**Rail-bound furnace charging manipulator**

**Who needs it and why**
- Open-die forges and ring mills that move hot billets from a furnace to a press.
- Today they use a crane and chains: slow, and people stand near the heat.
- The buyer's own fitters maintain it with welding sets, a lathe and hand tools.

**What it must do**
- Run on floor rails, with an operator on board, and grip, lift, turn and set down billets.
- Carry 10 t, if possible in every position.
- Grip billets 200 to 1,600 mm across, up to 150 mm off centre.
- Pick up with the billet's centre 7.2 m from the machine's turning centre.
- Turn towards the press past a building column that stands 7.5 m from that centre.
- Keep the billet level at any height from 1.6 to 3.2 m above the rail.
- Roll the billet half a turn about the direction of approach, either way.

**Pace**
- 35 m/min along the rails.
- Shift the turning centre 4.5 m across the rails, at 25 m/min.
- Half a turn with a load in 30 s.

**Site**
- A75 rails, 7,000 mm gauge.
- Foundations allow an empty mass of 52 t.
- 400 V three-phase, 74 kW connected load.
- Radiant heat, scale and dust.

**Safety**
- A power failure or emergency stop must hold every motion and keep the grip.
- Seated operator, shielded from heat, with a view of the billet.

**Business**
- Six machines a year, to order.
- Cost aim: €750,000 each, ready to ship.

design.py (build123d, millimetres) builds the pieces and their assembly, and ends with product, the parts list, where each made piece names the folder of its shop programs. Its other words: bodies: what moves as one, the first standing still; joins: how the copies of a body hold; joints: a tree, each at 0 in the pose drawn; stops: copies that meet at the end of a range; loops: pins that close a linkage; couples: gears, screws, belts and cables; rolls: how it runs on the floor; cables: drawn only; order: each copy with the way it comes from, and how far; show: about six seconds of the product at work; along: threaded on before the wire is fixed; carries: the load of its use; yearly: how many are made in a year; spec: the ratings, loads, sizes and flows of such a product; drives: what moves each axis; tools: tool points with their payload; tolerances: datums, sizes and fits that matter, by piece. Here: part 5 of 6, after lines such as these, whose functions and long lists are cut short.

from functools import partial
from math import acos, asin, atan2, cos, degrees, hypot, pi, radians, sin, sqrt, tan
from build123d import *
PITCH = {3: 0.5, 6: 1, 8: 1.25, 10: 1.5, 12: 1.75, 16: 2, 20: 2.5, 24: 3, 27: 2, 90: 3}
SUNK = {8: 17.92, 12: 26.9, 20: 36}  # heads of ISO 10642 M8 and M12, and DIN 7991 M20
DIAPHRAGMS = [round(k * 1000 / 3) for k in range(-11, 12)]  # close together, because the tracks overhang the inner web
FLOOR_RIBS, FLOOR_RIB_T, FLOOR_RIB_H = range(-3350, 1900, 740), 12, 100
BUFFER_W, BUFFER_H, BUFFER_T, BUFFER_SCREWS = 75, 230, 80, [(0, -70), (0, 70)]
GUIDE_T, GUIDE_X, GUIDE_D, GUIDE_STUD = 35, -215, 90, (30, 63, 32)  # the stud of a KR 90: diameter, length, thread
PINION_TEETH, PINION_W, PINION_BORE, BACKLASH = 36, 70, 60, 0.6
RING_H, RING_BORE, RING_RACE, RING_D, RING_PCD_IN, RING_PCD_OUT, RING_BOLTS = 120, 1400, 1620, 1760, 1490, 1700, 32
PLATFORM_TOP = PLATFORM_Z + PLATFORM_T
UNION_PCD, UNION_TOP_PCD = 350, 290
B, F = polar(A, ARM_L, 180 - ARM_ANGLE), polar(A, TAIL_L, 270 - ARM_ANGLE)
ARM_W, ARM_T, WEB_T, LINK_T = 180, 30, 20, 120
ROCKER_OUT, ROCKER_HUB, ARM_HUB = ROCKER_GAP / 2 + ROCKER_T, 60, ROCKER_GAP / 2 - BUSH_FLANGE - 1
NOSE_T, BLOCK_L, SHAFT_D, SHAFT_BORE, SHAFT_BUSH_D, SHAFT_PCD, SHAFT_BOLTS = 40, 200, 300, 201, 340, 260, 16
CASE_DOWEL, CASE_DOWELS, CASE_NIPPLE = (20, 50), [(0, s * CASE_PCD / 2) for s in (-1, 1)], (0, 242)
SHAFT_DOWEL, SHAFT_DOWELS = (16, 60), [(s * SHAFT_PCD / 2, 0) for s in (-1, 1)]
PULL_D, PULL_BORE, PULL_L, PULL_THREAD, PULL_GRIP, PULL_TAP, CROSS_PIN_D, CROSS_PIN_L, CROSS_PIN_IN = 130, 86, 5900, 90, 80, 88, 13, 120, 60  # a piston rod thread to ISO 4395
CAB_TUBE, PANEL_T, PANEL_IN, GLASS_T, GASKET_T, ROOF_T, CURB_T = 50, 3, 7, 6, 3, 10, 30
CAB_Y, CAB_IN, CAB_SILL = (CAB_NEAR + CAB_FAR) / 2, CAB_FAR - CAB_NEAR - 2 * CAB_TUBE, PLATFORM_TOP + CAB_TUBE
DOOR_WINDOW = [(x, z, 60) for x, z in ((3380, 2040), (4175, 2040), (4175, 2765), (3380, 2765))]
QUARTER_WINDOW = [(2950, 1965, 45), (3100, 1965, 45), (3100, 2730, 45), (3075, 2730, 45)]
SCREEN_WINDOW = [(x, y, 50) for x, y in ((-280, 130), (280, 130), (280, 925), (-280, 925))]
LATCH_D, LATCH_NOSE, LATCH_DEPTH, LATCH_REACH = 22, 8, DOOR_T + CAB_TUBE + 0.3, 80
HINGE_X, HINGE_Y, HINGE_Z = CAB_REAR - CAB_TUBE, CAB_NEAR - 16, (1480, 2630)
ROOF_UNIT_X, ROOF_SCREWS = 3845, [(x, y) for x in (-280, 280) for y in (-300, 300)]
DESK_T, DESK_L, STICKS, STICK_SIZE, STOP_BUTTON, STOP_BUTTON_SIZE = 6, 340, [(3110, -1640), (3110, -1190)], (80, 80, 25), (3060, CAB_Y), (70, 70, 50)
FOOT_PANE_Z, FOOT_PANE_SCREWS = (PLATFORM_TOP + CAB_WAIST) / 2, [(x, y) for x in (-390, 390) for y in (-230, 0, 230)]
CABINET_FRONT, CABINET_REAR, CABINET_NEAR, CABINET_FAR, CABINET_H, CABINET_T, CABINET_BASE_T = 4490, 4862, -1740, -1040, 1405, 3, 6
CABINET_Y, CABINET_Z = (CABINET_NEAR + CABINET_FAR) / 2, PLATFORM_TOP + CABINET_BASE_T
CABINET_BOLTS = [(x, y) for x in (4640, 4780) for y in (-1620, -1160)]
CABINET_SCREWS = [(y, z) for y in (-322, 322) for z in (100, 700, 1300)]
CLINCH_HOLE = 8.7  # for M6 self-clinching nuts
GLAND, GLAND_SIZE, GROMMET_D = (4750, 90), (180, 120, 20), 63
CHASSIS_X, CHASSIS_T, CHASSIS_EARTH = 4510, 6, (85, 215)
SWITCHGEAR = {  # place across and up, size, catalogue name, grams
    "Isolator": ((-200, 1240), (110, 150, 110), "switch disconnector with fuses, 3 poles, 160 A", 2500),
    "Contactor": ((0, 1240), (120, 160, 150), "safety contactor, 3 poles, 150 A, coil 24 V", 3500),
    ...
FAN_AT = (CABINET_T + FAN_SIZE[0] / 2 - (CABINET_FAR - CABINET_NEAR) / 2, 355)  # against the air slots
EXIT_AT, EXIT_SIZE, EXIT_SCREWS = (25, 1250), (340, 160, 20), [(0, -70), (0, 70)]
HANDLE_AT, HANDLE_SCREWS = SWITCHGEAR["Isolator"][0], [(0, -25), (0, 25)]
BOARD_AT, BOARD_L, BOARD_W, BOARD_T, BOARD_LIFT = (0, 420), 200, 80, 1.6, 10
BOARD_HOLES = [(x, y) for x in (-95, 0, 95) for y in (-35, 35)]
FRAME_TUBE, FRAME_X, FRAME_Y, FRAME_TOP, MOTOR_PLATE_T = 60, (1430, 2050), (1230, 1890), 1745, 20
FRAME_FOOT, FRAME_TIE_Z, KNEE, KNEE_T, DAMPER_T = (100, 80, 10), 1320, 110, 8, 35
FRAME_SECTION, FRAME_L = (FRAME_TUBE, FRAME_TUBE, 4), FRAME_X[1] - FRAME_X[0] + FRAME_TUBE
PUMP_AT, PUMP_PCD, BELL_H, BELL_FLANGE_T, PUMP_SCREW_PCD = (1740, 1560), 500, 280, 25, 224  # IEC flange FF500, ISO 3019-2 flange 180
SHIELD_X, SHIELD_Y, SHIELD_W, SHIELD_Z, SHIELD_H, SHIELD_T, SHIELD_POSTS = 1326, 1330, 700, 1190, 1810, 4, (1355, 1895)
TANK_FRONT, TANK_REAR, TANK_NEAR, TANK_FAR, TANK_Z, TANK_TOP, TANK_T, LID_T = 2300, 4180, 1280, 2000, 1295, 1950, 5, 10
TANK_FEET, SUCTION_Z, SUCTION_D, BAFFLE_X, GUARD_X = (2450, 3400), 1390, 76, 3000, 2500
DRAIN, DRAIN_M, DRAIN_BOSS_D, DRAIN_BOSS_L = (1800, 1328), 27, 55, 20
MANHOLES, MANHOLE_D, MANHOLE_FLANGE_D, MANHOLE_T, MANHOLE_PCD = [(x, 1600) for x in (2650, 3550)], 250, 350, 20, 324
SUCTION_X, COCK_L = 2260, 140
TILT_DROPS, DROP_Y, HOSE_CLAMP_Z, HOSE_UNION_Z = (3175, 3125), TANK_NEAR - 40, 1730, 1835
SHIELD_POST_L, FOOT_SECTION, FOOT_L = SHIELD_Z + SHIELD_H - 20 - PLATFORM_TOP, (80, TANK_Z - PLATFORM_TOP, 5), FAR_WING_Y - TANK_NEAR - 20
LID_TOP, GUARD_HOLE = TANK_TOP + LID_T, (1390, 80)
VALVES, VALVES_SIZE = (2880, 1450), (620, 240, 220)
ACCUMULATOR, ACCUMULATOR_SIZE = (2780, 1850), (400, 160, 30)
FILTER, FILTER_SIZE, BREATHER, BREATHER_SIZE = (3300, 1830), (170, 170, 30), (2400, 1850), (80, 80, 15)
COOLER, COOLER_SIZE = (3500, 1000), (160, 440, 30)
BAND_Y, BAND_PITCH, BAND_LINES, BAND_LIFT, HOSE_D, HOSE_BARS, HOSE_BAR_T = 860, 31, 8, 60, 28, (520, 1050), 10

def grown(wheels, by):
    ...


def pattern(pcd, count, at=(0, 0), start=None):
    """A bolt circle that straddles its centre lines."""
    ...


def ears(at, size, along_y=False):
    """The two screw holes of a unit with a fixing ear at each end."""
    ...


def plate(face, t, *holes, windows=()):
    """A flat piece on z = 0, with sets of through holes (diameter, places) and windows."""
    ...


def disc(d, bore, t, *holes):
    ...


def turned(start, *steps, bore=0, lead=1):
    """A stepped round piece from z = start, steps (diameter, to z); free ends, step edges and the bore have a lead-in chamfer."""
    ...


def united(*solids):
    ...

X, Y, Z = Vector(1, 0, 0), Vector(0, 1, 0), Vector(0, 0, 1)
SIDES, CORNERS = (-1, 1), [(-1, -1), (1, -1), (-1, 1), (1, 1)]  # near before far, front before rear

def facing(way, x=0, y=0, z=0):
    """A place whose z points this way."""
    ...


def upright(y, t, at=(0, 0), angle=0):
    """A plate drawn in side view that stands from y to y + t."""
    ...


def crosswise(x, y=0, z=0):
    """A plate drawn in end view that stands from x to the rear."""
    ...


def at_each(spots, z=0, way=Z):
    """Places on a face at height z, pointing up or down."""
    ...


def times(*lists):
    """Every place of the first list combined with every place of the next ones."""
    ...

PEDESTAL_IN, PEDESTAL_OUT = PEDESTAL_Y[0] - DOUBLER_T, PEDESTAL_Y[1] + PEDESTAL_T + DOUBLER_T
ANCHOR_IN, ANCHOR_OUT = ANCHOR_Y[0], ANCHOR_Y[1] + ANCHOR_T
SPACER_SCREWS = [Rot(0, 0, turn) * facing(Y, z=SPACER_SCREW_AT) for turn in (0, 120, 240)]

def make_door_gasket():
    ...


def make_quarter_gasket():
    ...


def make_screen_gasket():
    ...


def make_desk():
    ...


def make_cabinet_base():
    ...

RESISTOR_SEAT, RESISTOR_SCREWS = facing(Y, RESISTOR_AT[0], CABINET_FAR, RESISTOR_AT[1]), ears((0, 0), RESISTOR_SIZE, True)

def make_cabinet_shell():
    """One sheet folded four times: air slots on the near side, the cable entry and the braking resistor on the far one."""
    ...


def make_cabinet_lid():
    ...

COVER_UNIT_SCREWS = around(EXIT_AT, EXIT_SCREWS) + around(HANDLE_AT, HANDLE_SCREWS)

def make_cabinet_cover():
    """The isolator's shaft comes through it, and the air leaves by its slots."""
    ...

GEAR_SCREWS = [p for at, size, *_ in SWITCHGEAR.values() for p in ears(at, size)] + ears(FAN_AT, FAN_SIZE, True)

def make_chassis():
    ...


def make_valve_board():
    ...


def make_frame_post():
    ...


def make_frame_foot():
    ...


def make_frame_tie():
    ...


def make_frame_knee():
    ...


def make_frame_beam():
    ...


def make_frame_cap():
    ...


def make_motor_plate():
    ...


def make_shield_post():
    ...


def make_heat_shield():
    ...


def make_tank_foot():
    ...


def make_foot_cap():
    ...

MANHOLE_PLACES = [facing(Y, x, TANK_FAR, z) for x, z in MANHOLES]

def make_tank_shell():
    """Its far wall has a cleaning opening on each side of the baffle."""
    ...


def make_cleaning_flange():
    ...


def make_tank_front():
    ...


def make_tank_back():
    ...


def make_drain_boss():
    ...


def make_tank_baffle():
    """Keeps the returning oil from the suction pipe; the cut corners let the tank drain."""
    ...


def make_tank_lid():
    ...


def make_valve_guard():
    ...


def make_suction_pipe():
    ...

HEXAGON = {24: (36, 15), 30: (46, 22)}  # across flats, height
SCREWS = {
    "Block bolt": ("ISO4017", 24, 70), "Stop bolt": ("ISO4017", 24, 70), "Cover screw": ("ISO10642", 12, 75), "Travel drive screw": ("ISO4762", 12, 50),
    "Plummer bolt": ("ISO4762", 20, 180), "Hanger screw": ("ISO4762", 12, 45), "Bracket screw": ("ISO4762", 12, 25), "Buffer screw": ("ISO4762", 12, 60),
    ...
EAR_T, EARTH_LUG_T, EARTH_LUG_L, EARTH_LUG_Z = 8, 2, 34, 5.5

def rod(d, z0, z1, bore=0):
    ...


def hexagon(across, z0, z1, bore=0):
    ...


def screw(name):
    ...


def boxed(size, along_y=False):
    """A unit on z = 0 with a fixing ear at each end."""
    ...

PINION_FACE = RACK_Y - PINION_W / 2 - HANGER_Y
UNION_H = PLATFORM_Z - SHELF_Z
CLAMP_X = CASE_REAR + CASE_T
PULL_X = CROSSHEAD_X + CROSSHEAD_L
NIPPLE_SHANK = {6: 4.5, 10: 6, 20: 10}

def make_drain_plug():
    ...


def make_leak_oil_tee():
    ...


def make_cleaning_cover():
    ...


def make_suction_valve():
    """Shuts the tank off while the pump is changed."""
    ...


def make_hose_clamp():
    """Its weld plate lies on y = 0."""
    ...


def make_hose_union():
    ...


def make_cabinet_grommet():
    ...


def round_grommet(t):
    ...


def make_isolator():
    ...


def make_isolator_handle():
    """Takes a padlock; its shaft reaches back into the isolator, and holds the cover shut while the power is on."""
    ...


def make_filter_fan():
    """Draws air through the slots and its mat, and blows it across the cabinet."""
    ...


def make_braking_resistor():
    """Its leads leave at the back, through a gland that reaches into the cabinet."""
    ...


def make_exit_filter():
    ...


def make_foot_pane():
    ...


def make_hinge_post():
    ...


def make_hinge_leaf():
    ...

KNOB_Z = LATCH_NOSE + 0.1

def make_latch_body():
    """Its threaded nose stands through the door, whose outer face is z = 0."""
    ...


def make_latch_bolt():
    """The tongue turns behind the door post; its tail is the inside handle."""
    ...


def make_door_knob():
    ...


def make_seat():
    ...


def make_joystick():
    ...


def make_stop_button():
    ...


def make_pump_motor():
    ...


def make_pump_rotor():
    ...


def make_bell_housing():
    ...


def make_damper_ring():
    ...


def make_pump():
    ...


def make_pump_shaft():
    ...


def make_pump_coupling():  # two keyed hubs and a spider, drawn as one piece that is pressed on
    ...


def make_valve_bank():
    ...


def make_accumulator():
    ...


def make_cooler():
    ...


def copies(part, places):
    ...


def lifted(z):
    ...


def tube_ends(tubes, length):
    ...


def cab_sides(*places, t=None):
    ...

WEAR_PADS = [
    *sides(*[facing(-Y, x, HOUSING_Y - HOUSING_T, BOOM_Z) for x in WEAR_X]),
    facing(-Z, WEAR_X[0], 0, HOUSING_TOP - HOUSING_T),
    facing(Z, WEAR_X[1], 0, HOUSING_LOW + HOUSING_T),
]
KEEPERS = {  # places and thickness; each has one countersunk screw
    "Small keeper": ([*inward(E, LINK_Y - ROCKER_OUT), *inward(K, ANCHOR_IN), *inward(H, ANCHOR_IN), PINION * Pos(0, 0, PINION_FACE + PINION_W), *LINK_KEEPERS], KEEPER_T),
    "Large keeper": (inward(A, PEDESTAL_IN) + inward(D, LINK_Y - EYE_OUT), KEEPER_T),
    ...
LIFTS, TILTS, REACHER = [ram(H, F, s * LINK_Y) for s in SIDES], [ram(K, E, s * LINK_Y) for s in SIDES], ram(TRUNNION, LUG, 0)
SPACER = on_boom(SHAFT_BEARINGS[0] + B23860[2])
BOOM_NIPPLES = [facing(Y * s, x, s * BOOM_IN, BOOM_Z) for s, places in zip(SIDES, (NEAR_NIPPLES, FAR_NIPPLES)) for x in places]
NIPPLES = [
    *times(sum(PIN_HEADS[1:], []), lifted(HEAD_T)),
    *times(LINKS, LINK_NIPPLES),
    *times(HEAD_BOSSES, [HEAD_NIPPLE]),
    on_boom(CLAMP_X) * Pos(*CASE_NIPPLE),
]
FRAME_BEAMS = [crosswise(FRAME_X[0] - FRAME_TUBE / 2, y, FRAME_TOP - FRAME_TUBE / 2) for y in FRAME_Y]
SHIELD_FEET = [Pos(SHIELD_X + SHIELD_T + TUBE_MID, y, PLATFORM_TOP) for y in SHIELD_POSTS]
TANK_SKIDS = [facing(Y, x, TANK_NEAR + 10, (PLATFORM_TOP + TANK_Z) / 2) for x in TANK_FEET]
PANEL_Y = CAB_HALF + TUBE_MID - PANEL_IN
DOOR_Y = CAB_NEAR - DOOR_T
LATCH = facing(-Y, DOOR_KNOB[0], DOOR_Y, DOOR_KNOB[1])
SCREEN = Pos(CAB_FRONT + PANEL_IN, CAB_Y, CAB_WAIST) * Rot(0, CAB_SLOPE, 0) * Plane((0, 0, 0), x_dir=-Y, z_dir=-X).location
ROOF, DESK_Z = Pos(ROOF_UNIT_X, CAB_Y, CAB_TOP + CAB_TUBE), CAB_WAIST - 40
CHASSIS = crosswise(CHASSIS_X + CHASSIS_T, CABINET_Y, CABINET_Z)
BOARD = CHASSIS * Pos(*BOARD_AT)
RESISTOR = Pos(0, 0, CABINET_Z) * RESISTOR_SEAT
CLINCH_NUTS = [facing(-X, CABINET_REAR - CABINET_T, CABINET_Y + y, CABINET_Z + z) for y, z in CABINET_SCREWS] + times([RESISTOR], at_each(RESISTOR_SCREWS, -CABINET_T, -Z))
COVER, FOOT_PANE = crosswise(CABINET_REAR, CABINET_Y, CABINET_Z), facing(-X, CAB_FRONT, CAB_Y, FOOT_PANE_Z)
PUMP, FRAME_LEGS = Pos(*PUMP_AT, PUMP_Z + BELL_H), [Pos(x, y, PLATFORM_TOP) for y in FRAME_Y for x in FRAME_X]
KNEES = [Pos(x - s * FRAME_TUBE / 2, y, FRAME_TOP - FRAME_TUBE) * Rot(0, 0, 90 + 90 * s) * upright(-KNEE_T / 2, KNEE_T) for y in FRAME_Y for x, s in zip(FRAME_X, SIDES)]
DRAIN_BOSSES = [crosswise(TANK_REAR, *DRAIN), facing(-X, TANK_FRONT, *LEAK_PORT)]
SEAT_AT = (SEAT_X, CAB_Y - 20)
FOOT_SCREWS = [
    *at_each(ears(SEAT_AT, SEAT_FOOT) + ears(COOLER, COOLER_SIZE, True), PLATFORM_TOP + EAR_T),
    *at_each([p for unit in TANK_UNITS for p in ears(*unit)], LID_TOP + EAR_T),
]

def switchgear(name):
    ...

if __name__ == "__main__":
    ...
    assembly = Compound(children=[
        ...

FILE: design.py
        *copies(make_hinge_post(), [Pos(HINGE_X, HINGE_Y, z) for z in HINGE_Z]),  # Hinge post
        *copies(make_hinge_leaf(), [Pos(HINGE_X, HINGE_Y, z) for z in HINGE_Z]),  # Hinge leaf
        LATCH * make_latch_body(),  # Latch body-1
        LATCH * make_latch_bolt(),  # Latch bolt-1
        LATCH * hexagon(27, 0, 6, LATCH_D),  # Latch nut-1
        LATCH * make_door_knob(),  # Door knob-1
        *copies(make_door_gasket(), [upright(DOOR_Y - GASKET_T, GASKET_T), upright(CAB_Y + PANEL_Y, GASKET_T)]),  # Door gasket
        *copies(plate(grown(DOOR_WINDOW, 6), GLASS_T), [upright(DOOR_Y - GASKET_T - GLASS_T, GLASS_T), upright(CAB_Y + PANEL_Y + GASKET_T, GLASS_T)]),  # Door pane
        *copies(make_quarter_gasket(), cab_sides(upright(PANEL_Y, GASKET_T), t=GASKET_T)),  # Quarter gasket
        *copies(plate(grown(QUARTER_WINDOW, 6), GLASS_T), cab_sides(upright(PANEL_Y + GASKET_T, GLASS_T), t=GLASS_T)),  # Quarter pane
        SCREEN * make_screen_gasket(),  # Screen gasket-1
        SCREEN * Pos(0, 0, GASKET_T) * plate(grown(SCREEN_WINDOW, 6), GLASS_T),  # Screen pane-1
        FOOT_PANE * make_foot_pane(),  # Foot pane-1
        *copies(screw("Pane screw"), times([FOOT_PANE], at_each(FOOT_PANE_SCREWS, GLASS_T))),  # Pane screw
        Pos(0, 0, DESK_Z) * make_desk(),  # Desk-1
        *copies(make_joystick(), at_each(STICKS, DESK_Z + DESK_T)),  # Joystick
        Pos(*STOP_BUTTON, DESK_Z + DESK_T) * make_stop_button(),  # Stop button-1
        *copies(screw("Desk screw"), at_each([p for at in STICKS for p in ears(at, STICK_SIZE)] + ears(STOP_BUTTON, STOP_BUTTON_SIZE), DESK_Z + DESK_T + EAR_T)),  # Desk screw
        Pos(*SEAT_AT, PLATFORM_TOP) * make_seat(),  # Seat-1
        Pos(0, 0, PLATFORM_TOP) * make_cabinet_base(),  # Cabinet base-1
        Pos(0, 0, CABINET_Z) * make_cabinet_shell(),  # Cabinet shell-1
        *copies(united(rod(CLINCH_HOLE, -0.9, 0, 6), rod(11, 0, 4, 6)), CLINCH_NUTS),  # Clinch nut
        facing(-Y, GLAND[0], CABINET_FAR, CABINET_Z + GLAND[1]) * make_cabinet_grommet(),  # Cabinet grommet-1
        Pos(0, 0, CABINET_Z + CABINET_H) * make_cabinet_lid(),  # Cabinet lid-1
        COVER * make_cabinet_cover(),  # Cabinet cover-1
        COVER * Pos(*HANDLE_AT, CABINET_T) * make_isolator_handle(),  # Isolator handle-1
        COVER * Pos(*EXIT_AT, CABINET_T) * make_exit_filter(),  # Exit filter-1
        *copies(screw("Cabinet screw"), times([COVER], at_each(CABINET_SCREWS, CABINET_T) + at_each(COVER_UNIT_SCREWS, 0, -Z))),  # Cabinet screw
        *copies(screw("Cabinet bolt"), at_each(CABINET_BOLTS, CABINET_Z)),  # Cabinet bolt
        CHASSIS * Pos(0, 0, -CHASSIS_T) * make_chassis(),  # Chassis-1
        CHASSIS * Pos(*HANDLE_AT) * make_isolator(),  # Isolator-1
        switchgear("Contactor"),  # Contactor-1
        switchgear("Breakers"),  # Breakers-1
        switchgear("Power supply"),  # Power supply-1
        switchgear("Soft starter"),  # Soft starter-1
        switchgear("Inverter"),  # Inverter-1
        RESISTOR * make_braking_resistor(),  # Braking resistor-1
        *copies(screw("Resistor screw"), times([RESISTOR], at_each(RESISTOR_SCREWS, EAR_T))),  # Resistor screw
        switchgear("Controller"),  # Controller-1
        switchgear("Safety relay"),  # Safety relay-1
        switchgear("Load limiter"),  # Load limiter-1
        CHASSIS * Pos(*FAN_AT) * make_filter_fan(),  # Filter fan-1
        switchgear("Terminal row"),  # Terminal row-1
        *copies(screw("Gear screw"), times([CHASSIS], at_each(GEAR_SCREWS, EAR_T))),  # Gear screw
        BOARD * Pos(0, 0, BOARD_LIFT) * make_valve_board(),  # Valve board-1

        *copies(disc(6, 3.2, BOARD_LIFT), times([BOARD], at_each(BOARD_HOLES))),  # Board spacer
        *copies(screw("Board screw"), times([BOARD], at_each(BOARD_HOLES, BOARD_LIFT + BOARD_T))),  # Board screw
        *copies(make_frame_foot(), FRAME_LEGS),  # Frame foot
        *copies(make_frame_post(), times(FRAME_LEGS, lifted(FRAME_FOOT[2]))),  # Frame post
        *copies(make_frame_tie(), [crosswise(FRAME_X[0] + FRAME_TUBE / 2, y, FRAME_TIE_Z - FRAME_TUBE / 2) for y in FRAME_Y]),  # Frame tie
        *copies(make_frame_knee(), KNEES),  # Frame knee
        *copies(make_frame_beam(), FRAME_BEAMS),  # Frame beam
        *copies(make_frame_cap(), tube_ends(FRAME_BEAMS, FRAME_L)),  # Frame cap
        Pos(*PUMP_AT, FRAME_TOP) * make_motor_plate(),  # Motor plate-1
        PUMP * Pos(0, 0, -DAMPER_T) * make_damper_ring(),  # Damper ring-1
        *copies(screw("Damper screw"), at_each(pattern(PUMP_PCD, 8, PUMP_AT, 0), FRAME_TOP, -Z)),  # Damper screw
        PUMP * make_bell_housing(),  # Bell housing-1
        PUMP * Pos(0, 0, BELL_FLANGE_T) * make_pump_motor(),  # Pump motor-1
        PUMP * Pos(0, 0, BELL_FLANGE_T) * make_pump_rotor(),  # Pump rotor-1
        PUMP * Pos(0, 0, -BELL_H) * make_pump(),  # Pump-1
        PUMP * Pos(0, 0, -BELL_H) * make_pump_shaft(),  # Pump shaft-1
        PUMP * make_pump_coupling(),  # Pump coupling-1
        *copies(screw("Motor bolt"), times([PUMP], at_each(pattern(PUMP_PCD, 8), BELL_FLANGE_T + 22))),  # Motor bolt
        *copies(screw("Pump screw"), times([PUMP], at_each(pattern(PUMP_SCREW_PCD, 4), -BELL_H - 20, -Z))),  # Pump screw
        *copies(make_shield_post(), SHIELD_FEET),  # Shield post
        crosswise(SHIELD_X, SHIELD_Y, SHIELD_Z) * make_heat_shield(),  # Heat shield-1
        *copies(make_tank_foot(), TANK_SKIDS),  # Tank foot
        *copies(make_foot_cap(), tube_ends(TANK_SKIDS, FOOT_L)),  # Foot cap
        crosswise(TANK_FRONT + TANK_T) * make_tank_shell(),  # Tank shell-1
        crosswise(TANK_FRONT) * make_tank_front(),  # Tank front-1
        crosswise(TANK_REAR - TANK_T) * make_tank_back(),  # Tank back-1
        *copies(make_drain_boss(), DRAIN_BOSSES),  # Drain boss
        DRAIN_BOSSES[0] * Pos(0, 0, DRAIN_BOSS_L) * make_drain_plug(),  # Drain plug-1
        DRAIN_BOSSES[1] * Pos(0, 0, DRAIN_BOSS_L) * make_leak_oil_tee(),  # Leak oil tee-1
        *copies(make_cleaning_flange(), MANHOLE_PLACES),  # Cleaning flange
        *copies(make_cleaning_cover(), times(MANHOLE_PLACES, lifted(MANHOLE_T))),  # Cleaning cover
        *copies(screw("Cleaning screw"), times(MANHOLE_PLACES, at_each(pattern(MANHOLE_PCD, 4), MANHOLE_T + 12))),  # Cleaning screw
        Pos(sum(TILT_DROPS) / 2, TANK_NEAR, HOSE_CLAMP_Z - 15) * make_hose_clamp(),  # Hose clamp-1
        *copies(make_hose_union(), [Pos(x, DROP_Y, HOSE_UNION_Z) for x in TILT_DROPS]),  # Hose union
        crosswise(BAFFLE_X) * make_tank_baffle(),  # Tank baffle-1
        Pos(0, 0, TANK_TOP) * make_tank_lid(),  # Tank lid-1
        crosswise(GUARD_X, 0, LID_TOP) * make_valve_guard(),  # Valve guard-1
        crosswise(GUARD_X, GUARD_HOLE[0], LID_TOP + GUARD_HOLE[1]) * round_grommet(TANK_T),  # Hose grommet-1
        crosswise(SUCTION_X, PUMP_AT[1], SUCTION_Z) * make_suction_pipe(),  # Suction pipe-1
        crosswise(SUCTION_X - COCK_L, PUMP_AT[1], SUCTION_Z) * make_suction_valve(),  # Suction valve-1
        Pos(*VALVES, LID_TOP) * make_valve_bank(),  # Valve bank-1
        Pos(*ACCUMULATOR, LID_TOP) * make_accumulator(),  # Accumulator-1
        Pos(*FILTER, LID_TOP) * united(boxed(FILTER_SIZE), turned(-420, (125, 0), (150, 100), lead=4)),  # Return filter-1
        Pos(*BREATHER, LID_TOP) * united(boxed(BREATHER_SIZE), turned(-300, (45, 0), (70, 90), lead=4)),  # Breather-1
        Pos(*COOLER, PLATFORM_TOP) * make_cooler(),  # Oil cooler-1
        *copies(screw("Foot screw"), FOOT_SCREWS),  # Foot screw
    ])

# ---------------------------------------------------------------- materials and bought parts

S355, S235, CRMO, BRONZE = "structural steel S355", "mild steel S235", "alloy steel 42CrMo4", "phosphor bronze"
BLUE, GREY, LIGHT = "#1668c8 paint", "#626064 paint", "#b9bdb8 paint"


def made(material, finish, names):
    return {name: {"folder": name.lower().replace(" ", "_"), "material": material, "finish": finish} for name in names.split(", ")}


def bought(what, finish, grams, *threads, material="steel"):
    return {"bought": what, "finish": finish, "material": material, "grams": grams, **({"threads": list(threads)} if threads else {})}


def thread(d, start, end, pitch=None, male=False):
    return {"male": male, "d": d, "pitch": pitch or PITCH[d], "from": list(start), "to": list(end)}


def taps(d, spots, z0, z1):
    return [thread(d, (*p, z0), (*p, z1)) for p in spots]


def unit(what, finish, fixed, moving):
    """The two parts of a unit that moves: (name, grams, threads...) each."""
    return {name: bought(what, finish, *rest) for name, *rest in (fixed, moving)}


def fastener(kind, m, length):
    if kind.startswith("ISO"):
        return {"bought": f"{kind} M{m}x{length}"}
    return bought(f"countersunk socket screw {kind} M{m}x{length}", "zinc steel", round(2.5 * length + 25), thread(m, (0, 0, (m - SUNK[m]) / 2), (0, 0, -length), male=True))


PULL_END = PULL_X + PULL_L - CLAMP_X
PIECES = {
    **made(S355, BLUE, "Floor plate, Floor rib, Bottom flange, Inner web, Diaphragm, Outer web, Top flange, End plate, Sill flange, Wheel pad, Gusset, End gusset, Fascia, End fascia, Shear bar, Track ledge, Lifting eye, Stop seat, Rack stand, Stand cap"),
    **made("wear steel 450 HB", BLUE, "Lower track, Upper track"),
    **made("wear steel 450 HB", GREY, "Boom track, Slide bar"),
    **made(S355, GREY, "Stop plate, Stop rib, Block flange, Block side, Block top, Block end, Wheel cover"),
    **made(S355, BLUE, "Deck, Lower ring seat, Deck beam, Union shelf, Drive hanger, Plummer pad, Plummer block, Plummer cap, Guide plate, Axle sleeve, Datum block, Buffer plate"),
    **made(S355, BLUE, "Platform, Upper ring seat, Cab wing, Pump wing, Drive seat, Pedestal plate, Pedestal doubler, Short rib, Long rib, Anchor plate"),
    **made(S355, BLUE, "Arm plate, Arm web, Arm hub, Arm head, Hose bar, Rocker plate, Rocker front, Rocker top, Rocker hub, Rocker eye, Nose boss, Upper link"),
    **made(S355, BLUE, "Near housing side, Far housing side, Housing top, Housing bottom, Cheek, Cheek tie, Stud tie, Roller ear, Hood, Head boss, Stud boss, Boss rib, Trunnion bracket, Roller cover"),
    **made(S355, BLUE, "Boom lug, Tail ring, Tail neck, Neck flange, Case flange, Case drum, Case back, Thrust seat, Worm tube, Motor pad, Worm cap"),
    **made(S355, GREY, "Near boom wall, Far boom wall, Front block, Middle block, Rear block, Nose flange, Tong top, Tong bottom, Tong side, Tong back, Tong neck, Hatch, Tong guard, Jaw pin cap"),
    **made(S355, GREY, "Jaw hub, Holder front, Holder side, Jaw cap, Grip rib, Jaw wedge"),
    **made(CRMO, GREY, "Jaw lever, Jaw crank, Crank hub, Crank lever"),
    **made(CRMO, GREY, "Jaw blade, Jaw link"),
    **made(S355, "zinc steel", "Small keeper, Large keeper, Axle keeper, Pin flag, Tail flag, Stud cap, Shaft cap, Port cover"),
    **made(S355, "blackened steel", "Cover ring, Wheel spacer, Axle spacer, Roller spacer, Wheel ring, Backing ring, Worm shim, Thrust sleeve, Thrust collar"),
    **made(CRMO, "steel", "Drive axle, Trolley axle, Roller axle, Head shaft, Main shaft, Tail hub, Pull rod, Crosshead, Trolley pinion, Worm"),
    **made(CRMO, "steel", "Pedestal pin, Nose pin, Tail pin, Tilt anchor pin, Lift anchor pin, Link pin, Link stud, Trunnion pin, Lug pin, Jaw pin, Crank pin, Lever pin, Crosshead pin"),
    **made(S355, "steel", "Rack"),
    **made(CRMO, "blackened steel", "Trolley wheel"),
    **made(CRMO, BLUE, "Carrying roller"),
    **made(BRONZE, "bronze", "Pivot bush, Link bush, Head bush, Shaft bush, Thrust washer, Wear pad"),
    **made(S235, BLUE, "Switch bracket, Cab sill, Cross rail, Cab post, Front post, Waist rail, Screen post, Roof rail, Tube cap, Kick panel, Quarter panel, Side panel, Screen panel, Rear panel, Roof, Roof curb, Door, Desk"),
    **made(S235, BLUE, "Frame foot, Frame post, Frame tie, Frame knee, Frame beam, Frame cap, Motor plate, Shield post, Heat shield, Tank foot, Foot cap, Tank shell, Tank front, Tank back, Tank baffle, Tank lid, Valve guard, Suction pipe, Drain boss, Cleaning flange"),
    **made(S235, LIGHT, "Cabinet base, Cabinet shell, Cabinet lid, Cabinet cover, Chassis"),
    **made("rubber EPDM", "black rubber", "Door gasket, Quarter gasket, Screen gasket"),
    **made("rubber NR", "#7a6248 rubber", "Buffer pad"),
    **made("FR4", "green", "Valve board"),
    **made(S355, BLUE, "Beam packing"),
    **made(S355, GREY, "Nose spacer"),
    **made(S355, "steel", "Bearing spacer"),
    **{name: fastener(*size) for name, size in SCREWS.items()},
    **{name: bought(what, "light grey plastic", grams, material="PC-ABS V0") for name, (_, _, what, grams) in SWITCHGEAR.items()},
    **unit("sealed spherical roller bearing BS2-2220-2RS5, 100 x 180 x 55", "steel", ("Spherical bearing outer", 2400), ("Spherical bearing inner", 3100)),
    **unit("sealed full-complement cylindrical roller bearing SL04 130 PP, 130 x 190 x 80", "steel", ("Wheel bearing outer", 3000), ("Wheel bearing inner", 4500)),
    **unit("spherical roller bearing 23860 with grease groove, 300 x 380 x 60", "steel", ("Shaft bearing outer", 7000), ("Shaft bearing inner", 9500)),
    **unit("taper roller bearing 32014", "steel", ("Worm bearing outer", 300), ("Worm bearing inner", 550)),
    **unit("cylindrical roller thrust bearing 81236", "steel", ("Thrust bearing housing washer", 2900), ("Thrust bearing shaft washer", 5700)),
    **unit("flat cycloidal gear motor 400 V 4 kW, 71:1, with hollow shaft, spring brake and encoder", GREY, ("Travel drive", 72000), ("Travel output", 6500)),
    **unit("planetary gearbox 20:1 with 45 cm3 piston motor, disc brake, absolute encoder and geared limit switch", GREY, ("Traverse drive", 58000), ("Traverse output", 6000, thread(20, (0, 0, PINION_FACE + PINION_W), (0, 0, PINION_FACE + PINION_W - 40)))),
    **unit("planetary slew gearbox 40:1 with 125 cm3 piston motor, disc brake, absolute encoder and pinion m14 z14", GREY, ("Slew drive", 185000), ("Slew pinion", 42000)),
    **unit("sealed three-row roller slewing ring 1620 x 134 with pilots, outer teeth m14 z130", "blackened steel", ("Outer ring", 455000, *taps(24, pattern(RING_PCD_OUT, RING_BOLTS), 0, 55)), ("Inner ring", 480000)),
    **unit("slip ring 400 V 160 A and 12 signal ways, with 4-way rotary union and floating drive flange", GREY, ("Union stator", 45000), ("Union rotor", 35000, *taps(12, pattern(UNION_TOP_PCD, 4), UNION_H, UNION_H - 25))),
    **unit("hydraulic cylinder 200/110 x 915, 16 MPa, with holding valve, stroke and pressure sensors", GREY, ("Lift barrel", 190000), ("Lift rod", 115000)),
    **unit("hydraulic cylinder 250/125 x 380, 16 MPa, with holding valve, stroke and pressure sensors", GREY, ("Tilt barrel", 145000), ("Tilt rod", 110000)),
    **unit("hydraulic cylinder 125/70 x 1900, 16 MPa, with trunnion collar, holding valve and stroke sensor", GREY, ("Reach barrel", 200000), ("Reach rod", 82000)),
    **unit("hydraulic cylinder 300/100 with a thrust swivel in its piston and a rolled rod thread, 16 MPa, with check valve, stroke and pressure sensors", GREY, ("Clamp barrel", 320000), ("Clamp rod", 145000, thread(PULL_THREAD, (0, 0, PULL_END), (0, 0, PULL_END - PULL_GRIP), male=True))),
    **unit("orbital hydraulic motor 250 cm3 with self-releasing spring brake, counterbalance valve and absolute encoder", GREY, ("Roll motor", 27000, *[thread(24, (105, y, 235), (89, y, 235), 1.5) for y in (-24, 24)]), ("Roll motor shaft", 1500)),
    **unit("induction motor IEC 250M V1, 400 V 55 kW, 1480 r/min", "#0b8f96 paint", ("Pump motor", 280000), ("Pump rotor", 110000)),
    **unit("load-sensing axial piston pump 140 cm3, 15 MPa", GREY, ("Pump", 46000), ("Pump shaft", 14000)),
    **unit("weld-on torque hinge 100 mm with stop", BLUE, ("Hinge post", 350), ("Hinge leaf", 250)),
    **unit("quarter-turn cam latch M22 with detent and inside handle", "chrome", ("Latch body", 180, thread(LATCH_D, (0, 0, 0), (0, 0, LATCH_NOSE), 1.5, True)), ("Latch bolt", 220, thread(10, (0, 0, KNOB_Z), (0, 0, KNOB_Z + 12), male=True))),
    "Crane wheel": bought("double-flanged crane wheel 630 x 90, DIN 15093", GREY, 170000),
    "Wheel key": bought("parallel key DIN 6885 A 28x16x140", "steel", 470),
    "Stub key": bought("parallel key DIN 6885 A 25x14x100", "steel", 260),
    "Guide roller": bought("cam follower KR 90", "steel", 1950, thread(30, (0, 0, GUIDE_STUD[1] - GUIDE_STUD[2]), (0, 0, GUIDE_STUD[1]), 1.5, True)),
    "Guide nut": bought("hexagon nut ISO 8673 M30x1.5", "zinc steel", 200, thread(30, (0, 0, 0), (0, 0, HEXAGON[30][1]), 1.5)),
    "Nipple": bought("grease nipple DIN 71412 A M10x1", "zinc steel", 7, thread(10, (0, 0, 0), (0, 0, -NIPPLE_SHANK[10]), 1, True)),
    "Pedestal nipple": bought("grease nipple M20x1.5, head to DIN 71412", "zinc steel", 35, thread(20, (0, 0, 0), (0, 0, -NIPPLE_SHANK[20]), 1.5, True)),
    "Boom nipple": bought("grease nipple DIN 71412 A M6", "zinc steel", 3, thread(6, (0, 0, 0), (0, 0, -NIPPLE_SHANK[6]), male=True)),
    "Drain plug": bought("screw plug DIN 908 M27x2 with its sealing ring", "zinc steel", 85, thread(DRAIN_M, (0, 0, 0), (0, 0, -16), male=True)),
    "Clinch nut": {"bought": "CLINCH M6"},
    "Latch nut": bought("lock nut M22x1.5", "chrome", 12, thread(LATCH_D, (0, 0, 0), (0, 0, 6), 1.5)),
    "Earth lug": bought("tubular cable lug 35 mm2 for M6", "copper", 12, material="copper"),
    "Port fitting": bought("hose fitting M24x1.5", "#d8cc55 zinc steel", 350, thread(24, (0, 0, 0), (0, 0, -14), 1.5, True)),
    "Pull stud": bought("stud bolt M90x3x160, 10.9, rolled after hardening", "blackened steel", 7500, thread(PULL_THREAD, (0, 0, 0), (0, 0, 2 * PULL_GRIP), male=True)),
    "Spring pin": bought("spring pin ISO 8752 13x120", "blackened steel", 75),
    "Wheel circlip": bought("circlip for bores DIN 472 190x4", "blackened steel", 230, material="spring steel"),
    "Shaft circlip": bought("circlip for shafts DIN 471 300x5", "blackened steel", 580, material="spring steel"),
    "Shaft dowel": {"bought": "ISO2338 {}x{}".format(*SHAFT_DOWEL)},
    "Case dowel": {"bought": "ISO2338 {}x{}".format(*CASE_DOWEL)},
    "Worm wheel": bought("throated worm wheel m6 z80 for a two-start right-hand worm, spun-cast CuSn12Ni, bored and drilled", "bronze", 88000, material="bronze"),
    "Jaw bush": bought("flanged bronze bush with graphite plugs, 140 x 160", "bronze", 4100, material="bronze"),
    "Jaw link bush": bought("bronze bush with graphite plugs, 100 x 110", "bronze", 600, material="bronze"),
    "Rod bush": bought("bronze bush with graphite plugs, 130 x 150 x 60", "bronze", 2100, material="bronze"),
    "Shoe": bought("bronze wear plate with graphite plugs, VDI 3357, 125 x 100 x 20", "bronze", 1850, material="bronze"),
    "Stop buffer": bought("cellular polyurethane crane buffer 230 x 75 x 80, 2.7 kJ, on a tapped steel back", "black rubber", 2400, *taps(12, BUFFER_SCREWS, 0, 25)),
    "Damper ring": bought("damping ring for an FF500 bell housing, NBR between two tapped steel rings", "black rubber", 14000, *taps(16, pattern(PUMP_PCD, 8), DAMPER_T, DAMPER_T - 24), *taps(16, pattern(PUMP_PCD, 8, start=0), 0, 24)),
    "Cleaning cover": bought("tank cleaning cover 350 DIN 24339, with its NBR seal", BLUE, 3500, material="aluminium A356"),
    "Suction valve": bought("ball valve DN65 with weld ends and a lockable lever", BLUE, 7000),
    "Leak oil tee": bought("tee fitting M27x2 with its sealing ring", "zinc steel", 380, thread(DRAIN_M, (0, 0, 0), (0, 0, -16), male=True)),
    "Hose clamp": bought("twin hose clamp DIN 3015-3, 28 mm, on its steel weld plate", "#1f9a5a plastic", 260),
    "Hose union": bought("hose union DN19", "zinc steel", 260),
    "Filter fan": bought("filter fan 24 V 20 W with guard, 180 m3/h, IP54", "light grey plastic", 1200, material="PC-ABS V0"),
    "Braking resistor": bought("braking resistor 27 ohm 1.5 kW in a perforated guard, with thermal switch and rear cable gland", "zinc steel", 5000),
    "Exit filter": bought("louvred exit filter 340 x 160 with its mat, IP54", "light grey plastic", 450, *taps(6, EXIT_SCREWS, 0, 12), material="PC-ABS V0"),
    "Isolator handle": bought("lockable door-coupling rotary handle with extension shaft, IP65", "red plastic", 450, *taps(6, HANDLE_SCREWS, 0, 12), material="PA6-GF30 V0"),
    "Supply box": bought("festoon terminal box with mains inlet connector 400 V 160 A, IP65", LIGHT, 14000),
    "Home switch": bought("inductive proximity switch 24 V, 40 x 40, senses at 20 mm", "black plastic", 300, material="PBT-GF30"),
    "Roof unit": bought("roof air conditioner 400 V 2 kW", "#8a8a8c plastic", 55000, *taps(10, ROOF_SCREWS, 0, 22), material="ASA"),
    "Door knob": bought("door knob 32, tapped M10", "chrome", 100, thread(10, (0, 0, KNOB_Z), (0, 0, KNOB_Z + 15))),
    "Cab grommet": bought("rubber grommet 63 for 3 mm sheet", "black rubber", 15, material="rubber EPDM"),
    "Hose grommet": bought("rubber grommet 63 for 5 mm plate", "black rubber", 18, material="rubber NBR"),
    "Cabinet grommet": bought("rubber cable entry grommet 180 x 120", "black rubber", 45, material="rubber EPDM"),
    "Set screw": {"bought": "ISO4026 M12x16"},
    "Cover plug": {"bought": "ISO4026 M12x16"},
    "Spacer screw": {"bought": "ISO4026 M12x16"},
    "Door pane": bought("toughened glass 6 mm, 927 x 857", "clear", 11800, material="glass"),
    "Quarter pane": bought("toughened glass 6 mm, 252 x 867", "clear", 2400, material="glass"),
    "Screen pane": bought("heat-reflecting toughened glass 6 mm, 672 x 907", "clear", 9100, material="glass"),
    "Foot pane": bought("heat-reflecting toughened glass 6 mm, 830 x 665, drilled", "clear", 8300, material="glass"),
    "Joystick": bought("joystick 24 V, two axes and two rockers, CANopen", "black plastic", 700, material="PA6-GF30"),
    "Stop button": bought("emergency stop button 24 V, two channels, in its box", "red plastic", 250, material="PC"),
    "Seat": bought("crane driver's seat on a pedestal", BLUE, 28000),
    "Board spacer": bought("nylon spacer 6 x 3.2 x 10", "white plastic", 0.3, material="PA6"),
    "Bell housing": bought("bell housing FF500 to ISO 3019-2 180", BLUE, 22000, *taps(16, pattern(PUMP_SCREW_PCD, 4), -BELL_H, 30 - BELL_H), material="aluminium A356"),
    "Pump coupling": bought("jaw coupling 65/45", "blackened steel", 12000),
    "Valve bank": bought("proportional valve bank 24 V, 7 sections and unloader, with relief valves", GREY, 95000),
    "Accumulator": bought("bladder accumulator 10 l, 33 MPa, on its bracket", GREY, 35000),
    "Return filter": bought("tank-top return filter 400 l/min with clogging switch", GREY, 9000),
    "Breather": bought("filler breather with level and temperature switch", "chrome", 1200),
    "Oil cooler": bought("air-blast oil cooler 400 V 0.55 kW with guard, on its stand", GREY, 45000),
}

# ---------------------------------------------------------------- order of assembly, bodies and joins

BODIES, JOINS = {"bridge": []}, []
NAMES = ("near", "far")


def of(name, k=0, count=1):
    """The k-th set of so many copies of a piece."""
    return [f"{name}-{k * count + i + 1}" for i in range(count)]


def put(body, parts, way=None, travel=None, **joins):
    """One step. The parts join this body (or a body each), and are joined as named to each copy listed."""
    for part, owner in zip(parts, [body] * len(parts) if isinstance(body, str) else body):
        BODIES.setdefault(owner, []).append(part)
    JOINS.extend([part, other, how] for how, others in joins.items() for part in parts for other in others)
    return {"put": parts, **({"from": [round(v, 4) for v in way], "travel": travel} if way else {})}


def group(name, steps, way, travel):
    """Built aside, then brought in as one."""
    return [{"group": name, "steps": steps}, {"put": ["@" + name], "from": [round(v, 4) for v in way], "travel": travel}]


def via(step, *moves):
    """The step with a way in of several moves, from its place outward."""
    return {"put": step["put"], "path": [[round(v, 1) for v in move] for move in moves]}


def bearing(name, k, fixed, turning, way, travel, shaft):
    JOINS.append([*of(name + " inner", k), *shaft, "press"])
    return put([turning, fixed], of(name + " inner", k) + of(name + " outer", k), way, travel)


def keeper_steps(body, name, k, way):
    names = list(KEEPERS)
    before = sum(len(KEEPERS[other][0]) for other in names[: names.index(name)])
    return [put(body, of(name, k), way, 40), put(body, of("Keeper screw", before + k), way, 60)]


def capping(body, name, first, tube, *ways):
    return [put(body, of(name, first + k), way, 20, weld=tube) for k, way in enumerate(ways)]


def normal(place):
    return Plane(place).z_dir


def girder(k, out):
    bridge = partial(put, "bridge")
    flange, inner, outer, top = (of(name, k) for name in ("Bottom flange", "Inner web", "Outer web", "Top flange"))
    return [
        bridge(flange, out, 400, weld=of("Floor plate")),
        bridge(inner, Z, 700, weld=flange),
        bridge(of("Diaphragm", k, len(DIAPHRAGMS)), Z, 700, weld=flange + inner),
        bridge(outer, out, 400, weld=flange),
        bridge(top, Z, 100, weld=inner + outer),
        bridge(of("Upper track", k), -out, 200, weld=inner + top),
        bridge(of("Wheel pad", k, 2), out, 400, weld=outer + top),
        bridge(of("Gusset", k, 5), out, 400, weld=outer + top),
        *[bridge(of("End gusset", c), out, 400, weld=of("Wheel pad", c) + top) for c in (2 * k, 2 * k + 1)],
        bridge(of("Fascia", k), out, 100, weld=top + of("Gusset", k, 5)),
        bridge(of("End fascia", k, 2), out, 100, weld=top),
        bridge(of("Shear bar", k, 2), out, 100, weld=top),
    ]


def lower_track(k, way):
    track, web = of("Lower track", k), of("Inner web", k)
    return [put("bridge", track, way, 200, weld=web), put("bridge", of("Track ledge", k), way, 200, weld=web + track)]


def bridge_frame():
    bridge, ends = partial(put, "bridge"), [c for name in ("Inner web", "Outer web", "Top flange", "Bottom flange") for c in of(name, 0, 2)] + of("Floor plate")
    sills = [[bridge(of("End plate", k)), bridge(of("Sill flange", k, 2), X * -s, 50, weld=of("End plate", k))] for k, s in enumerate(SIDES)]
    JOINS.extend([end_plate, other, "weld"] for end_plate in of("End plate", 0, 2) for other in ends)
    JOINS.extend([flange, web, "weld"] for flange in ("Sill flange-2", "Sill flange-4") for web in of("Inner web", 0, 2))
    return [
        bridge(of("Floor plate")),
        *[step for k, s in enumerate(SIDES) for step in girder(k, Y * s)],
        *[step for k, s in enumerate(SIDES) for step in group(f"sill {k + 1}", sills[k], X * s, 200)],
        *[bridge(of("Lifting eye", c), X * sx, 200, weld=of("End plate", c % 2)) for c, (sx, _) in enumerate(CORNERS)],
        *[bridge(of("Stop seat", c), X * sx, 100, weld=of("End plate", c % 2)) for c, (sx, _) in enumerate(CORNERS)],
        bridge(of("Floor rib", 0, len(FLOOR_RIBS)), -Z, 150, weld=of("Floor plate") + of("Bottom flange", 0, 2)),
        *[step for k, s in enumerate(SIDES) for step in lower_track(k, Y * -s)],
        bridge(of("Rack stand"), Z, 700, weld=of("Floor plate")),
        *capping("bridge", "Stand cap", 0, of("Rack stand"), -X, X),
        bridge(of("Rack"), Z, 600, weld=of("Rack stand")),
    ]


def wheel_block(c, out):
    """Welded, fitted with its wheel and bolted on. Every wheel is driven and braked, because the slewed boom unloads either side."""
    bridge, wheel = partial(put, "bridge"), f"wheel {c + 1}"
    cheeks, shaft = of("Block side", c, 2), of("Drive axle", c)
    steps = [
        bridge(of("Block flange", c)),
        bridge(cheeks, out, 800, weld=of("Block flange", c)),
        bridge(of("Block end", c), out, 100, weld=cheeks),
        bridge(of("Block top", c), Z, 100, weld=cheeks + of("Block end", c)),
        put(wheel, of("Crane wheel", c), -Z, 700),
        *group(f"axle {c + 1}", [put(wheel, shaft), put(wheel, of("Wheel key", c), out, 50, press=shaft)], -X, 600),
        put(wheel, of("Wheel spacer", c), X, 300),
        bearing("Spherical bearing", 2 * c, "bridge", wheel, -X, 100, shaft),
        bearing("Spherical bearing", 2 * c + 1, "bridge", wheel, X, 300, shaft),
        *[bridge(of(name, c, count), -X, 150) for name, count in (("Cover ring", 1), ("Wheel cover", 1), ("Cover screw", 6), ("Cover plug", 1))],
        put(wheel, of("Stub key", c), out, 450, press=shaft),
        put(["bridge", wheel], of("Travel drive", c) + of("Travel output", c), X, 200),
        bridge(of("Travel drive screw", c, 6), X, 250),
    ]
    JOINS.append([*of("Crane wheel", c), *shaft, "press"])
    return [*group(f"wheel block {c + 1}", steps, -Z, 800), bridge(of("Block bolt", c, 6), out, 90)]


def trolley_axle(k):
    frame, shaft = partial(put, "trolley"), of("Trolley axle", k)
    steps = [frame(shaft), frame(of("Axle sleeve", k), Y, 1900), frame(of("Set screw", k), -Z, 40)]
    for c, s in ((k, -1), (k + 2, 1)):
        wheel, tread = f"trolley wheel {c + 1}", of("Trolley wheel", c)
        JOINS.append([*of("Wheel bearing outer", c), *tread, "press"])
        fitted = [put(wheel, tread), put(["trolley", wheel], of("Wheel bearing inner", c) + of("Wheel bearing outer", c), Y * s, 120), put(wheel, of("Wheel circlip", c), Y * s, 40, snap=tread)]
        steps += [frame(of("Axle spacer", c), Y * s, 200), *group(wheel, fitted, Y * s, 200), *keeper_steps("trolley", "Axle keeper", c, Y * s)]
    return group(f"trolley axle {k + 1}", steps, -Z, 500)


def trolley():
    """Gets its platform on trestles, rolls in over the front sill, and then gets its pinion."""
    frame, deck = partial(put, "trolley"), of("Deck")
    steps = [
        frame(deck),
        frame(of("Deck beam", 0, 2), -Z, 300, weld=deck),
        *[frame(of("Beam packing", k, 2), -Z, 300, weld=deck + of("Deck beam", k)) for k in (0, 1)],
        frame(of("Union shelf"), -Z, 150, weld=of("Deck beam", 0, 2)),
        frame(of("Drive hanger"), -Z, 300, weld=deck),
        frame(of("Datum block"), Z, 100, weld=deck),
        frame(of("Plummer pad", 0, 4), -Z, 300, weld=deck),
        *[frame(of("Plummer block", c), -Z, 300, weld=of("Plummer pad", c) + of("Beam packing", c)) for c in range(4)],
        frame(of("Lower ring seat"), Z, 100, weld=deck),
        *trolley_axle(0),
        *trolley_axle(1),
        frame(of("Plummer cap", 0, 4), -Z, 300),
        frame(of("Guide plate", 0, 4), -Z, 250),
        frame(of("Plummer bolt", 0, 16), -Z, 400),
        frame(of("Guide roller", 0, 4), -Z, 250),
        *[via(frame(of("Guide nut", c)), Z * 40, Y * sy * 200) for c, (_, sy) in enumerate(CORNERS)],
        put(["trolley", "traverse pinion"], of("Traverse drive") + of("Traverse output"), -Y, 150),
        frame(of("Hanger screw", 0, 8), -Y, 60),
        put(["trolley", "platform"], of("Union stator") + of("Union rotor"), Z, 500),
        frame(of("Union foot screw", 0, 4), Z, 50),
        *[frame(of(name, k, n), Y * s, 80) for k, s in enumerate(SIDES) for name, n in (("Buffer pad", 1), ("Buffer plate", 1), ("Buffer screw", 2))],
    ]
    pinion = [via(step, Y * 200, X * -900) for step in (put("traverse pinion", of("Trolley pinion")), *keeper_steps("traverse pinion", "Small keeper", 6, Y))]
    return [*group("trolley", [*steps, *platform()], -X, 9000), *pinion, frame(of("Switch bracket", 0, 2), Z, 100), frame(of("Bracket screw", 0, 4), Z, 50)]


def trolley_stop(c, way):
    bridge, back = partial(put, "bridge"), of("Stop plate", c)
    steps = [bridge(back), bridge(of("Stop rib", c, 2), way, 150, weld=back), bridge(of("Stop buffer", c), -way, 100), bridge(of("Stop screw", c, 2), way, 150)]
    return [*group(f"stop {c + 1}", steps, way, 250), bridge(of("Stop bolt", c, 3), way, 150)]


def platform():
    """Welded complete with pedestals, pump frame and tank; the ring and the slew drive are bolted on before it is lowered."""
    on, deck, wing = partial(put, "platform"), of("Platform"), of("Pump wing")
    shell, lid = of("Tank shell"), of("Tank lid")
    tank = [
        on(shell),
        on(of("Tank baffle"), Z, 700, weld=shell),
        on(of("Tank front"), -X, 100, weld=shell),
        on(of("Tank back"), X, 100, weld=shell),
        on(of("Drain boss"), X, 50, weld=of("Tank back")),
        on(of("Drain boss", 1), -X, 50, weld=of("Tank front")),
        on(of("Cleaning flange", 0, 2), Y, 50, weld=shell),
        on(of("Hose clamp"), -Y, 50, weld=shell),
        on(of("Suction pipe"), -X, 200, weld=of("Tank front")),
        on(of("Suction valve"), -X, 50, weld=of("Suction pipe")),
        on(lid, Z, 100, weld=shell + of("Tank front") + of("Tank back")),
        on(of("Valve guard"), Z, 100, weld=lid),
    ]
    JOINS.extend([*shell, foot, "weld"] for foot in of("Tank foot", 0, 2))
    steps = [
        on(deck),
        on(of("Cab wing"), Z, 100, weld=deck),
        on(wing, Z, 100, weld=deck),
        on(of("Drive seat"), Z, 100, weld=deck),
        on(of("Pedestal plate", 0, 4), Z, 100, weld=deck),
        *[on(of("Pedestal doubler", k), Y * s, 50, weld=of("Pedestal plate", k)) for k, s in enumerate((1, -1, -1, 1))],
        *[on(of("Short rib", k, 2) + of("Long rib", k), Y * s, 100, weld=deck + of("Pedestal plate", k)) for k, s in enumerate((1, -1, -1, 1))],
        on(of("Anchor plate", 0, 4), Z, 1100, weld=deck),
        *[on(of("Frame foot", k, 2), Z, 1100, weld=base) for k, base in enumerate((deck, wing))],
        *[on(of("Frame post", c), Z, 1100, weld=of("Frame foot", c)) for c in range(4)],
        *[on(of(name, k), Z, 900, weld=of("Frame post", k, 2)) for name in ("Frame tie", "Frame beam") for k in (0, 1)],
        *[on(of("Frame knee", c), Y * sy, 100, weld=of("Frame post", c) + of("Frame beam", c // 2)) for c, (_, sy) in enumerate(CORNERS)],
        *[step for k in (0, 1) for step in capping("platform", "Frame cap", 2 * k, of("Frame beam", k), -X, X)],
        on(of("Motor plate"), Z, 500, weld=of("Frame beam", 0, 2)),
        on(of("Shield post", 0, 2), Z, 1100, weld=wing),
        *[step for k in (0, 1) for step in capping("platform", "Tube cap", 10 + k, of("Shield post", k), Z)],
        on(of("Heat shield"), -X, 100, weld=of("Shield post", 0, 2)),
        on(of("Tank foot", 0, 2), Z, 2000, weld=wing),
        *[step for k in (0, 1) for step in capping("platform", "Foot cap", 2 * k, of("Tank foot", k), -Y, Y)],
        *group("tank", tank, X, 2200),
        on(of("Upper ring seat"), -Z, 100, weld=deck),
        put(["platform", "slew pinion"], of("Slew drive") + of("Slew pinion"), Z, 400),
        on(of("Slew drive bolt", 0, 8), Z, 300),
        put(["trolley", "platform"], of("Outer ring") + of("Inner ring"), -Z, 250),
        on(of("Inner ring bolt", 0, RING_BOLTS), -Z, 250),
        on(of("Home switch"), -Z, 200),
        on(of("Switch screw", 0, 2), -Z, 40),
    ]
    return [*group("platform", steps, Z, 400), put("trolley", of("Outer ring bolt", 0, RING_BOLTS), -Z, 550), on(of("Union head screw", 0, 4), Z, 120)]


def headed_pin(body, name, k, grease_nipple, keeper_name, keeper_k, out, length):
    return [put(body, of(name, k), out, length + 30), put(body, grease_nipple, out, 30), *keeper_steps(body, keeper_name, keeper_k, -out)]


def bushes(body, name, k, seats, s):
    """A pair of flanged bushes, pressed in from inside and outside."""
    return [put(body, of(name, 2 * k + i), Y * s * way, 100, press=seats[i : i + 1] if len(seats) > 1 else seats) for i, way in enumerate(SIDES)]


def lift_side(k, s):
    """The arm comes with its cylinder, whose rod pin the pedestal would hide; the rocker's fork drops over it."""
    out, rocker, side = Y * s, f"{NAMES[k]} rocker", NAMES[k]
    arm, fork = partial(put, "arms"), partial(put, rocker)
    (inner, outer), plates = ([c] for c in of("Arm plate", k, 2)), of("Rocker plate", k, 2)
    arm_steps = [
        arm(inner),
        arm(of("Arm hub", k), out, 250, weld=inner),
        arm(of("Arm head", k), out, 250, weld=inner),
        arm(of("Arm web", k), out, 250, weld=inner),
        arm(outer, out, 100, weld=of("Arm web", k) + of("Arm hub", k) + of("Arm head", k)),
        *([arm(of("Hose bar", 0, len(HOSE_BARS)), out, 100, weld=outer)] if k else []),
        *bushes("arms", "Pivot bush", k, of("Arm hub", k), s),
        put([f"{side} lift barrel", f"{side} lift rod"], of("Lift barrel", k) + of("Lift rod", k), X, 900),
        *headed_pin("arms", "Tail pin", k, of("Nipple", 2 + k), "Tail flag", k, -out, ARM_W),
    ]
    rocker_steps = [
        fork(plates[:1]),
        fork(of("Rocker front", k) + of("Rocker top", k), out, 100, weld=plates),
        fork(plates[1:], out, 100),
        *[fork([c for name in ("Rocker hub", "Rocker eye", "Nose boss") for c in of(name, 2 * k + i)], out * way, 150, weld=plates[i : i + 1]) for i, way in enumerate(SIDES)],
        *bushes(rocker, "Pivot bush", 2 + k, of("Rocker hub", k, 2), s),
    ]
    return [
        *group(f"{side} arm", arm_steps, Vector(-1, 0, 0.6).normalized(), 500),
        *headed_pin("platform", "Lift anchor pin", k, of("Nipple", 6 + k), "Small keeper", 4 + k, out, ANCHOR_OUT - ANCHOR_IN),
        put([f"{side} tilt barrel", f"{side} tilt rod"], of("Tilt barrel", k) + of("Tilt rod", k), normal(TILTS[k]), 500),
        *headed_pin("platform", "Tilt anchor pin", k, of("Nipple", 4 + k), "Small keeper", 2 + k, out, ANCHOR_OUT - ANCHOR_IN),
        *group(rocker, rocker_steps, Vector(0.5, 0, 0.85), 700),
        *headed_pin("platform", "Pedestal pin", k, of("Pedestal nipple", k), "Large keeper", k, out, PEDESTAL_OUT - PEDESTAL_IN),
        *headed_pin(rocker, "Nose pin", k, of("Nipple", k), "Small keeper", k, out, 2 * ROCKER_OUT),
    ]


def carrying_roller(k, name, way):
    shaft = of("Roller axle", k)
    steps = [put(name, of("Carrying roller", k), way, 400), put(name, shaft, Y, 700, press=of("Carrying roller", k))]
    for i, s in enumerate(SIDES):
        c = 2 * k + i
        steps += [put(name, of("Roller spacer", c), Y * s, 150), bearing("Spherical bearing", 8 + c, "carrier", name, Y * s, 100, shaft)]
        steps += [put("carrier", of("Roller cover", c), Y * s, 50), put("carrier", of("Roller cover screw", c, 8) + of("Cover plug", 4 + c), Y * s, 70)]
    return steps

def carrier():
    on, walls = partial(put, "carrier"), of("Near housing side") + of("Far housing side")
    decks = of("Housing bottom") + of("Housing top")
    steps = [on(walls[:1]), on(decks, Y, 100, weld=walls), on(walls[1:], Y, 100), on(of("Trunnion bracket", 0, 2), Z, 200, weld=of("Housing top"))]
    for k, s in enumerate(SIDES):
        cheek, bosses = of("Cheek", k), of("Head boss", k) + of("Stud boss", k)
        steps += [on(cheek + of("Roller ear", k), Y * s, 100, weld=walls[k : k + 1]), on(bosses, Y * s, 100, weld=cheek)]
        steps += [on(of("Boss rib", 2 * k + i, 4), Y * s, 300, weld=cheek + bosses[i : i + 1]) for i in (0, 1)]
    steps += [on(of(name), Z, 700, weld=of("Cheek", 0, 2)) for name in ("Cheek tie", "Stud tie", "Hood")]
    steps += [on(of("Head bush", k), Y * s, 200, press=of("Head boss", k)) for k, s in enumerate(SIDES)]
    steps += [on(of("Nipple", 12 + k), normal(NIPPLES[12 + k]), 30) for k in (0, 1)]
    for k, pad in enumerate(WEAR_PADS):
        mouth = X if pad.position.X > B[0] else -X
        steps += [on(of("Wear pad", k), mouth, 500), on(of("Pad screw", k, 2), -normal(pad), 50)]
    steps += carrying_roller(0, "front roller", -Z) + carrying_roller(1, "rear roller", Z)
    hung = [*group("carrier", steps, Z, 1500), put("arms", of("Head shaft"), -Y, 1500)]
    for k, s in enumerate(SIDES):
        link, eye_of, rocker = f"{NAMES[k]} link", of("Upper link", k), f"{NAMES[k]} rocker"
        hung += keeper_steps("arms", "Shaft cap", k, Y * s)
        bushed = [put(link, eye_of), *bushes(link, "Pivot bush", 4 + k, eye_of, s), *bushes(link, "Link bush", k, eye_of, s)]
        hung += group(link, [*bushed, put(link, of("Nipple", 4 + k, 2), normal(NIPPLES[8]), 30)], Vector(-0.3, 0, 0.95), 700)
        hung += [on(of("Link stud", k), Y * -s, 420, press=of("Stud boss", k)), *keeper_steps("carrier", "Stud cap", k, Y * s)]
        hung += [put(rocker, of("Link pin", k), Y * s, 350), *keeper_steps(rocker, "Pin flag", k, Y * s), *keeper_steps(rocker, "Large keeper", 2 + k, Y * -s)]
    cylinder = put(["reach barrel", "reach rod"], of("Reach barrel") + of("Reach rod"), X, 2900)
    return [*hung, cylinder, *[on(of("Trunnion pin", k), Y * s, 120, press=of("Trunnion bracket", k)) for k, s in enumerate(SIDES)]]


def boom():
    """The boom goes in from behind, the shaft with its two roller bearings from the front."""
    on, shaft = partial(put, "boom"), partial(put, "tongs")
    tracks, walls = of("Boom track", 0, 2), of("Near boom wall") + of("Far boom wall")
    steps = [
        on(tracks[:1]),
        on(of("Front block") + of("Rear block"), Z, 100, weld=tracks + walls),
        on(of("Middle block"), Z, 100, weld=tracks[:1] + walls),
        *[on(walls[k : k + 1], Y * s, 100, weld=tracks) for k, s in enumerate(SIDES)],
        on(tracks[1:], Z, 100),
        on(of("Boom lug", 0, 2), Z, 100, weld=tracks[1:]),
        on(of("Tail ring"), X, 100, weld=of("Rear block")),
        on(of("Tail neck"), X, 100, weld=of("Tail ring")),
        on(of("Neck flange"), X, 100, weld=of("Tail neck")),
        on(of("Shaft bush"), X, 500, press=of("Rear block")),
        on(of("Case dowel", 0, 2), X, 50, press=of("Neck flange")),
        *[on(of("Boom nipple", k), normal(place), 50) for k, place in enumerate(BOOM_NIPPLES)],
    ]
    main = of("Main shaft")
    bearings = [
        bearing("Shaft bearing", 0, "boom", "tongs", -X, 1000, main),
        shaft(of("Bearing spacer"), X, 5200),
        *[shaft(of("Spacer screw", k), normal(SPACER * place), 40) for k, place in enumerate(SPACER_SCREWS)],
        bearing("Shaft bearing", 1, "boom", "tongs", X, 3500, main),
        shaft(of("Shaft circlip"), X, 3500, snap=main),
    ]
    return [
        *group("boom", steps, X, 5200),
        on(of("Lug pin"), -Y, 200, press=of("Boom lug")),
        *group("main shaft", [shaft(main), *bearings, shaft(of("Shaft dowel", 0, 2), -X, 50, press=main)], -X, 5500),
        on(of("Nose flange"), -X, 850),
        on(of("Nose screw", 0, 4), -X, 850),
        shaft(of("Thrust washer"), X, 300),
        *group("thrust collar", [shaft(of("Thrust collar")), shaft(of("Thrust sleeve"), -X, 50, weld=of("Thrust collar"))], X, 300),
        shaft(of("Tail hub"), X, 250),
        shaft(of("Worm wheel"), X, 200),
        shaft(of("Wheel ring"), X, 100),
        shaft(of("Hub bolt", 0, SHAFT_BOLTS), X, 300),
        shaft(of("Backing ring"), X, 100),
        bearing_washers(),
    ]


def bearing_washers():
    JOINS.append(["Thrust bearing shaft washer-1", "Tail hub-1", "press"])
    return put(["tongs", "boom"], of("Thrust bearing shaft washer") + of("Thrust bearing housing washer"), X, 100)
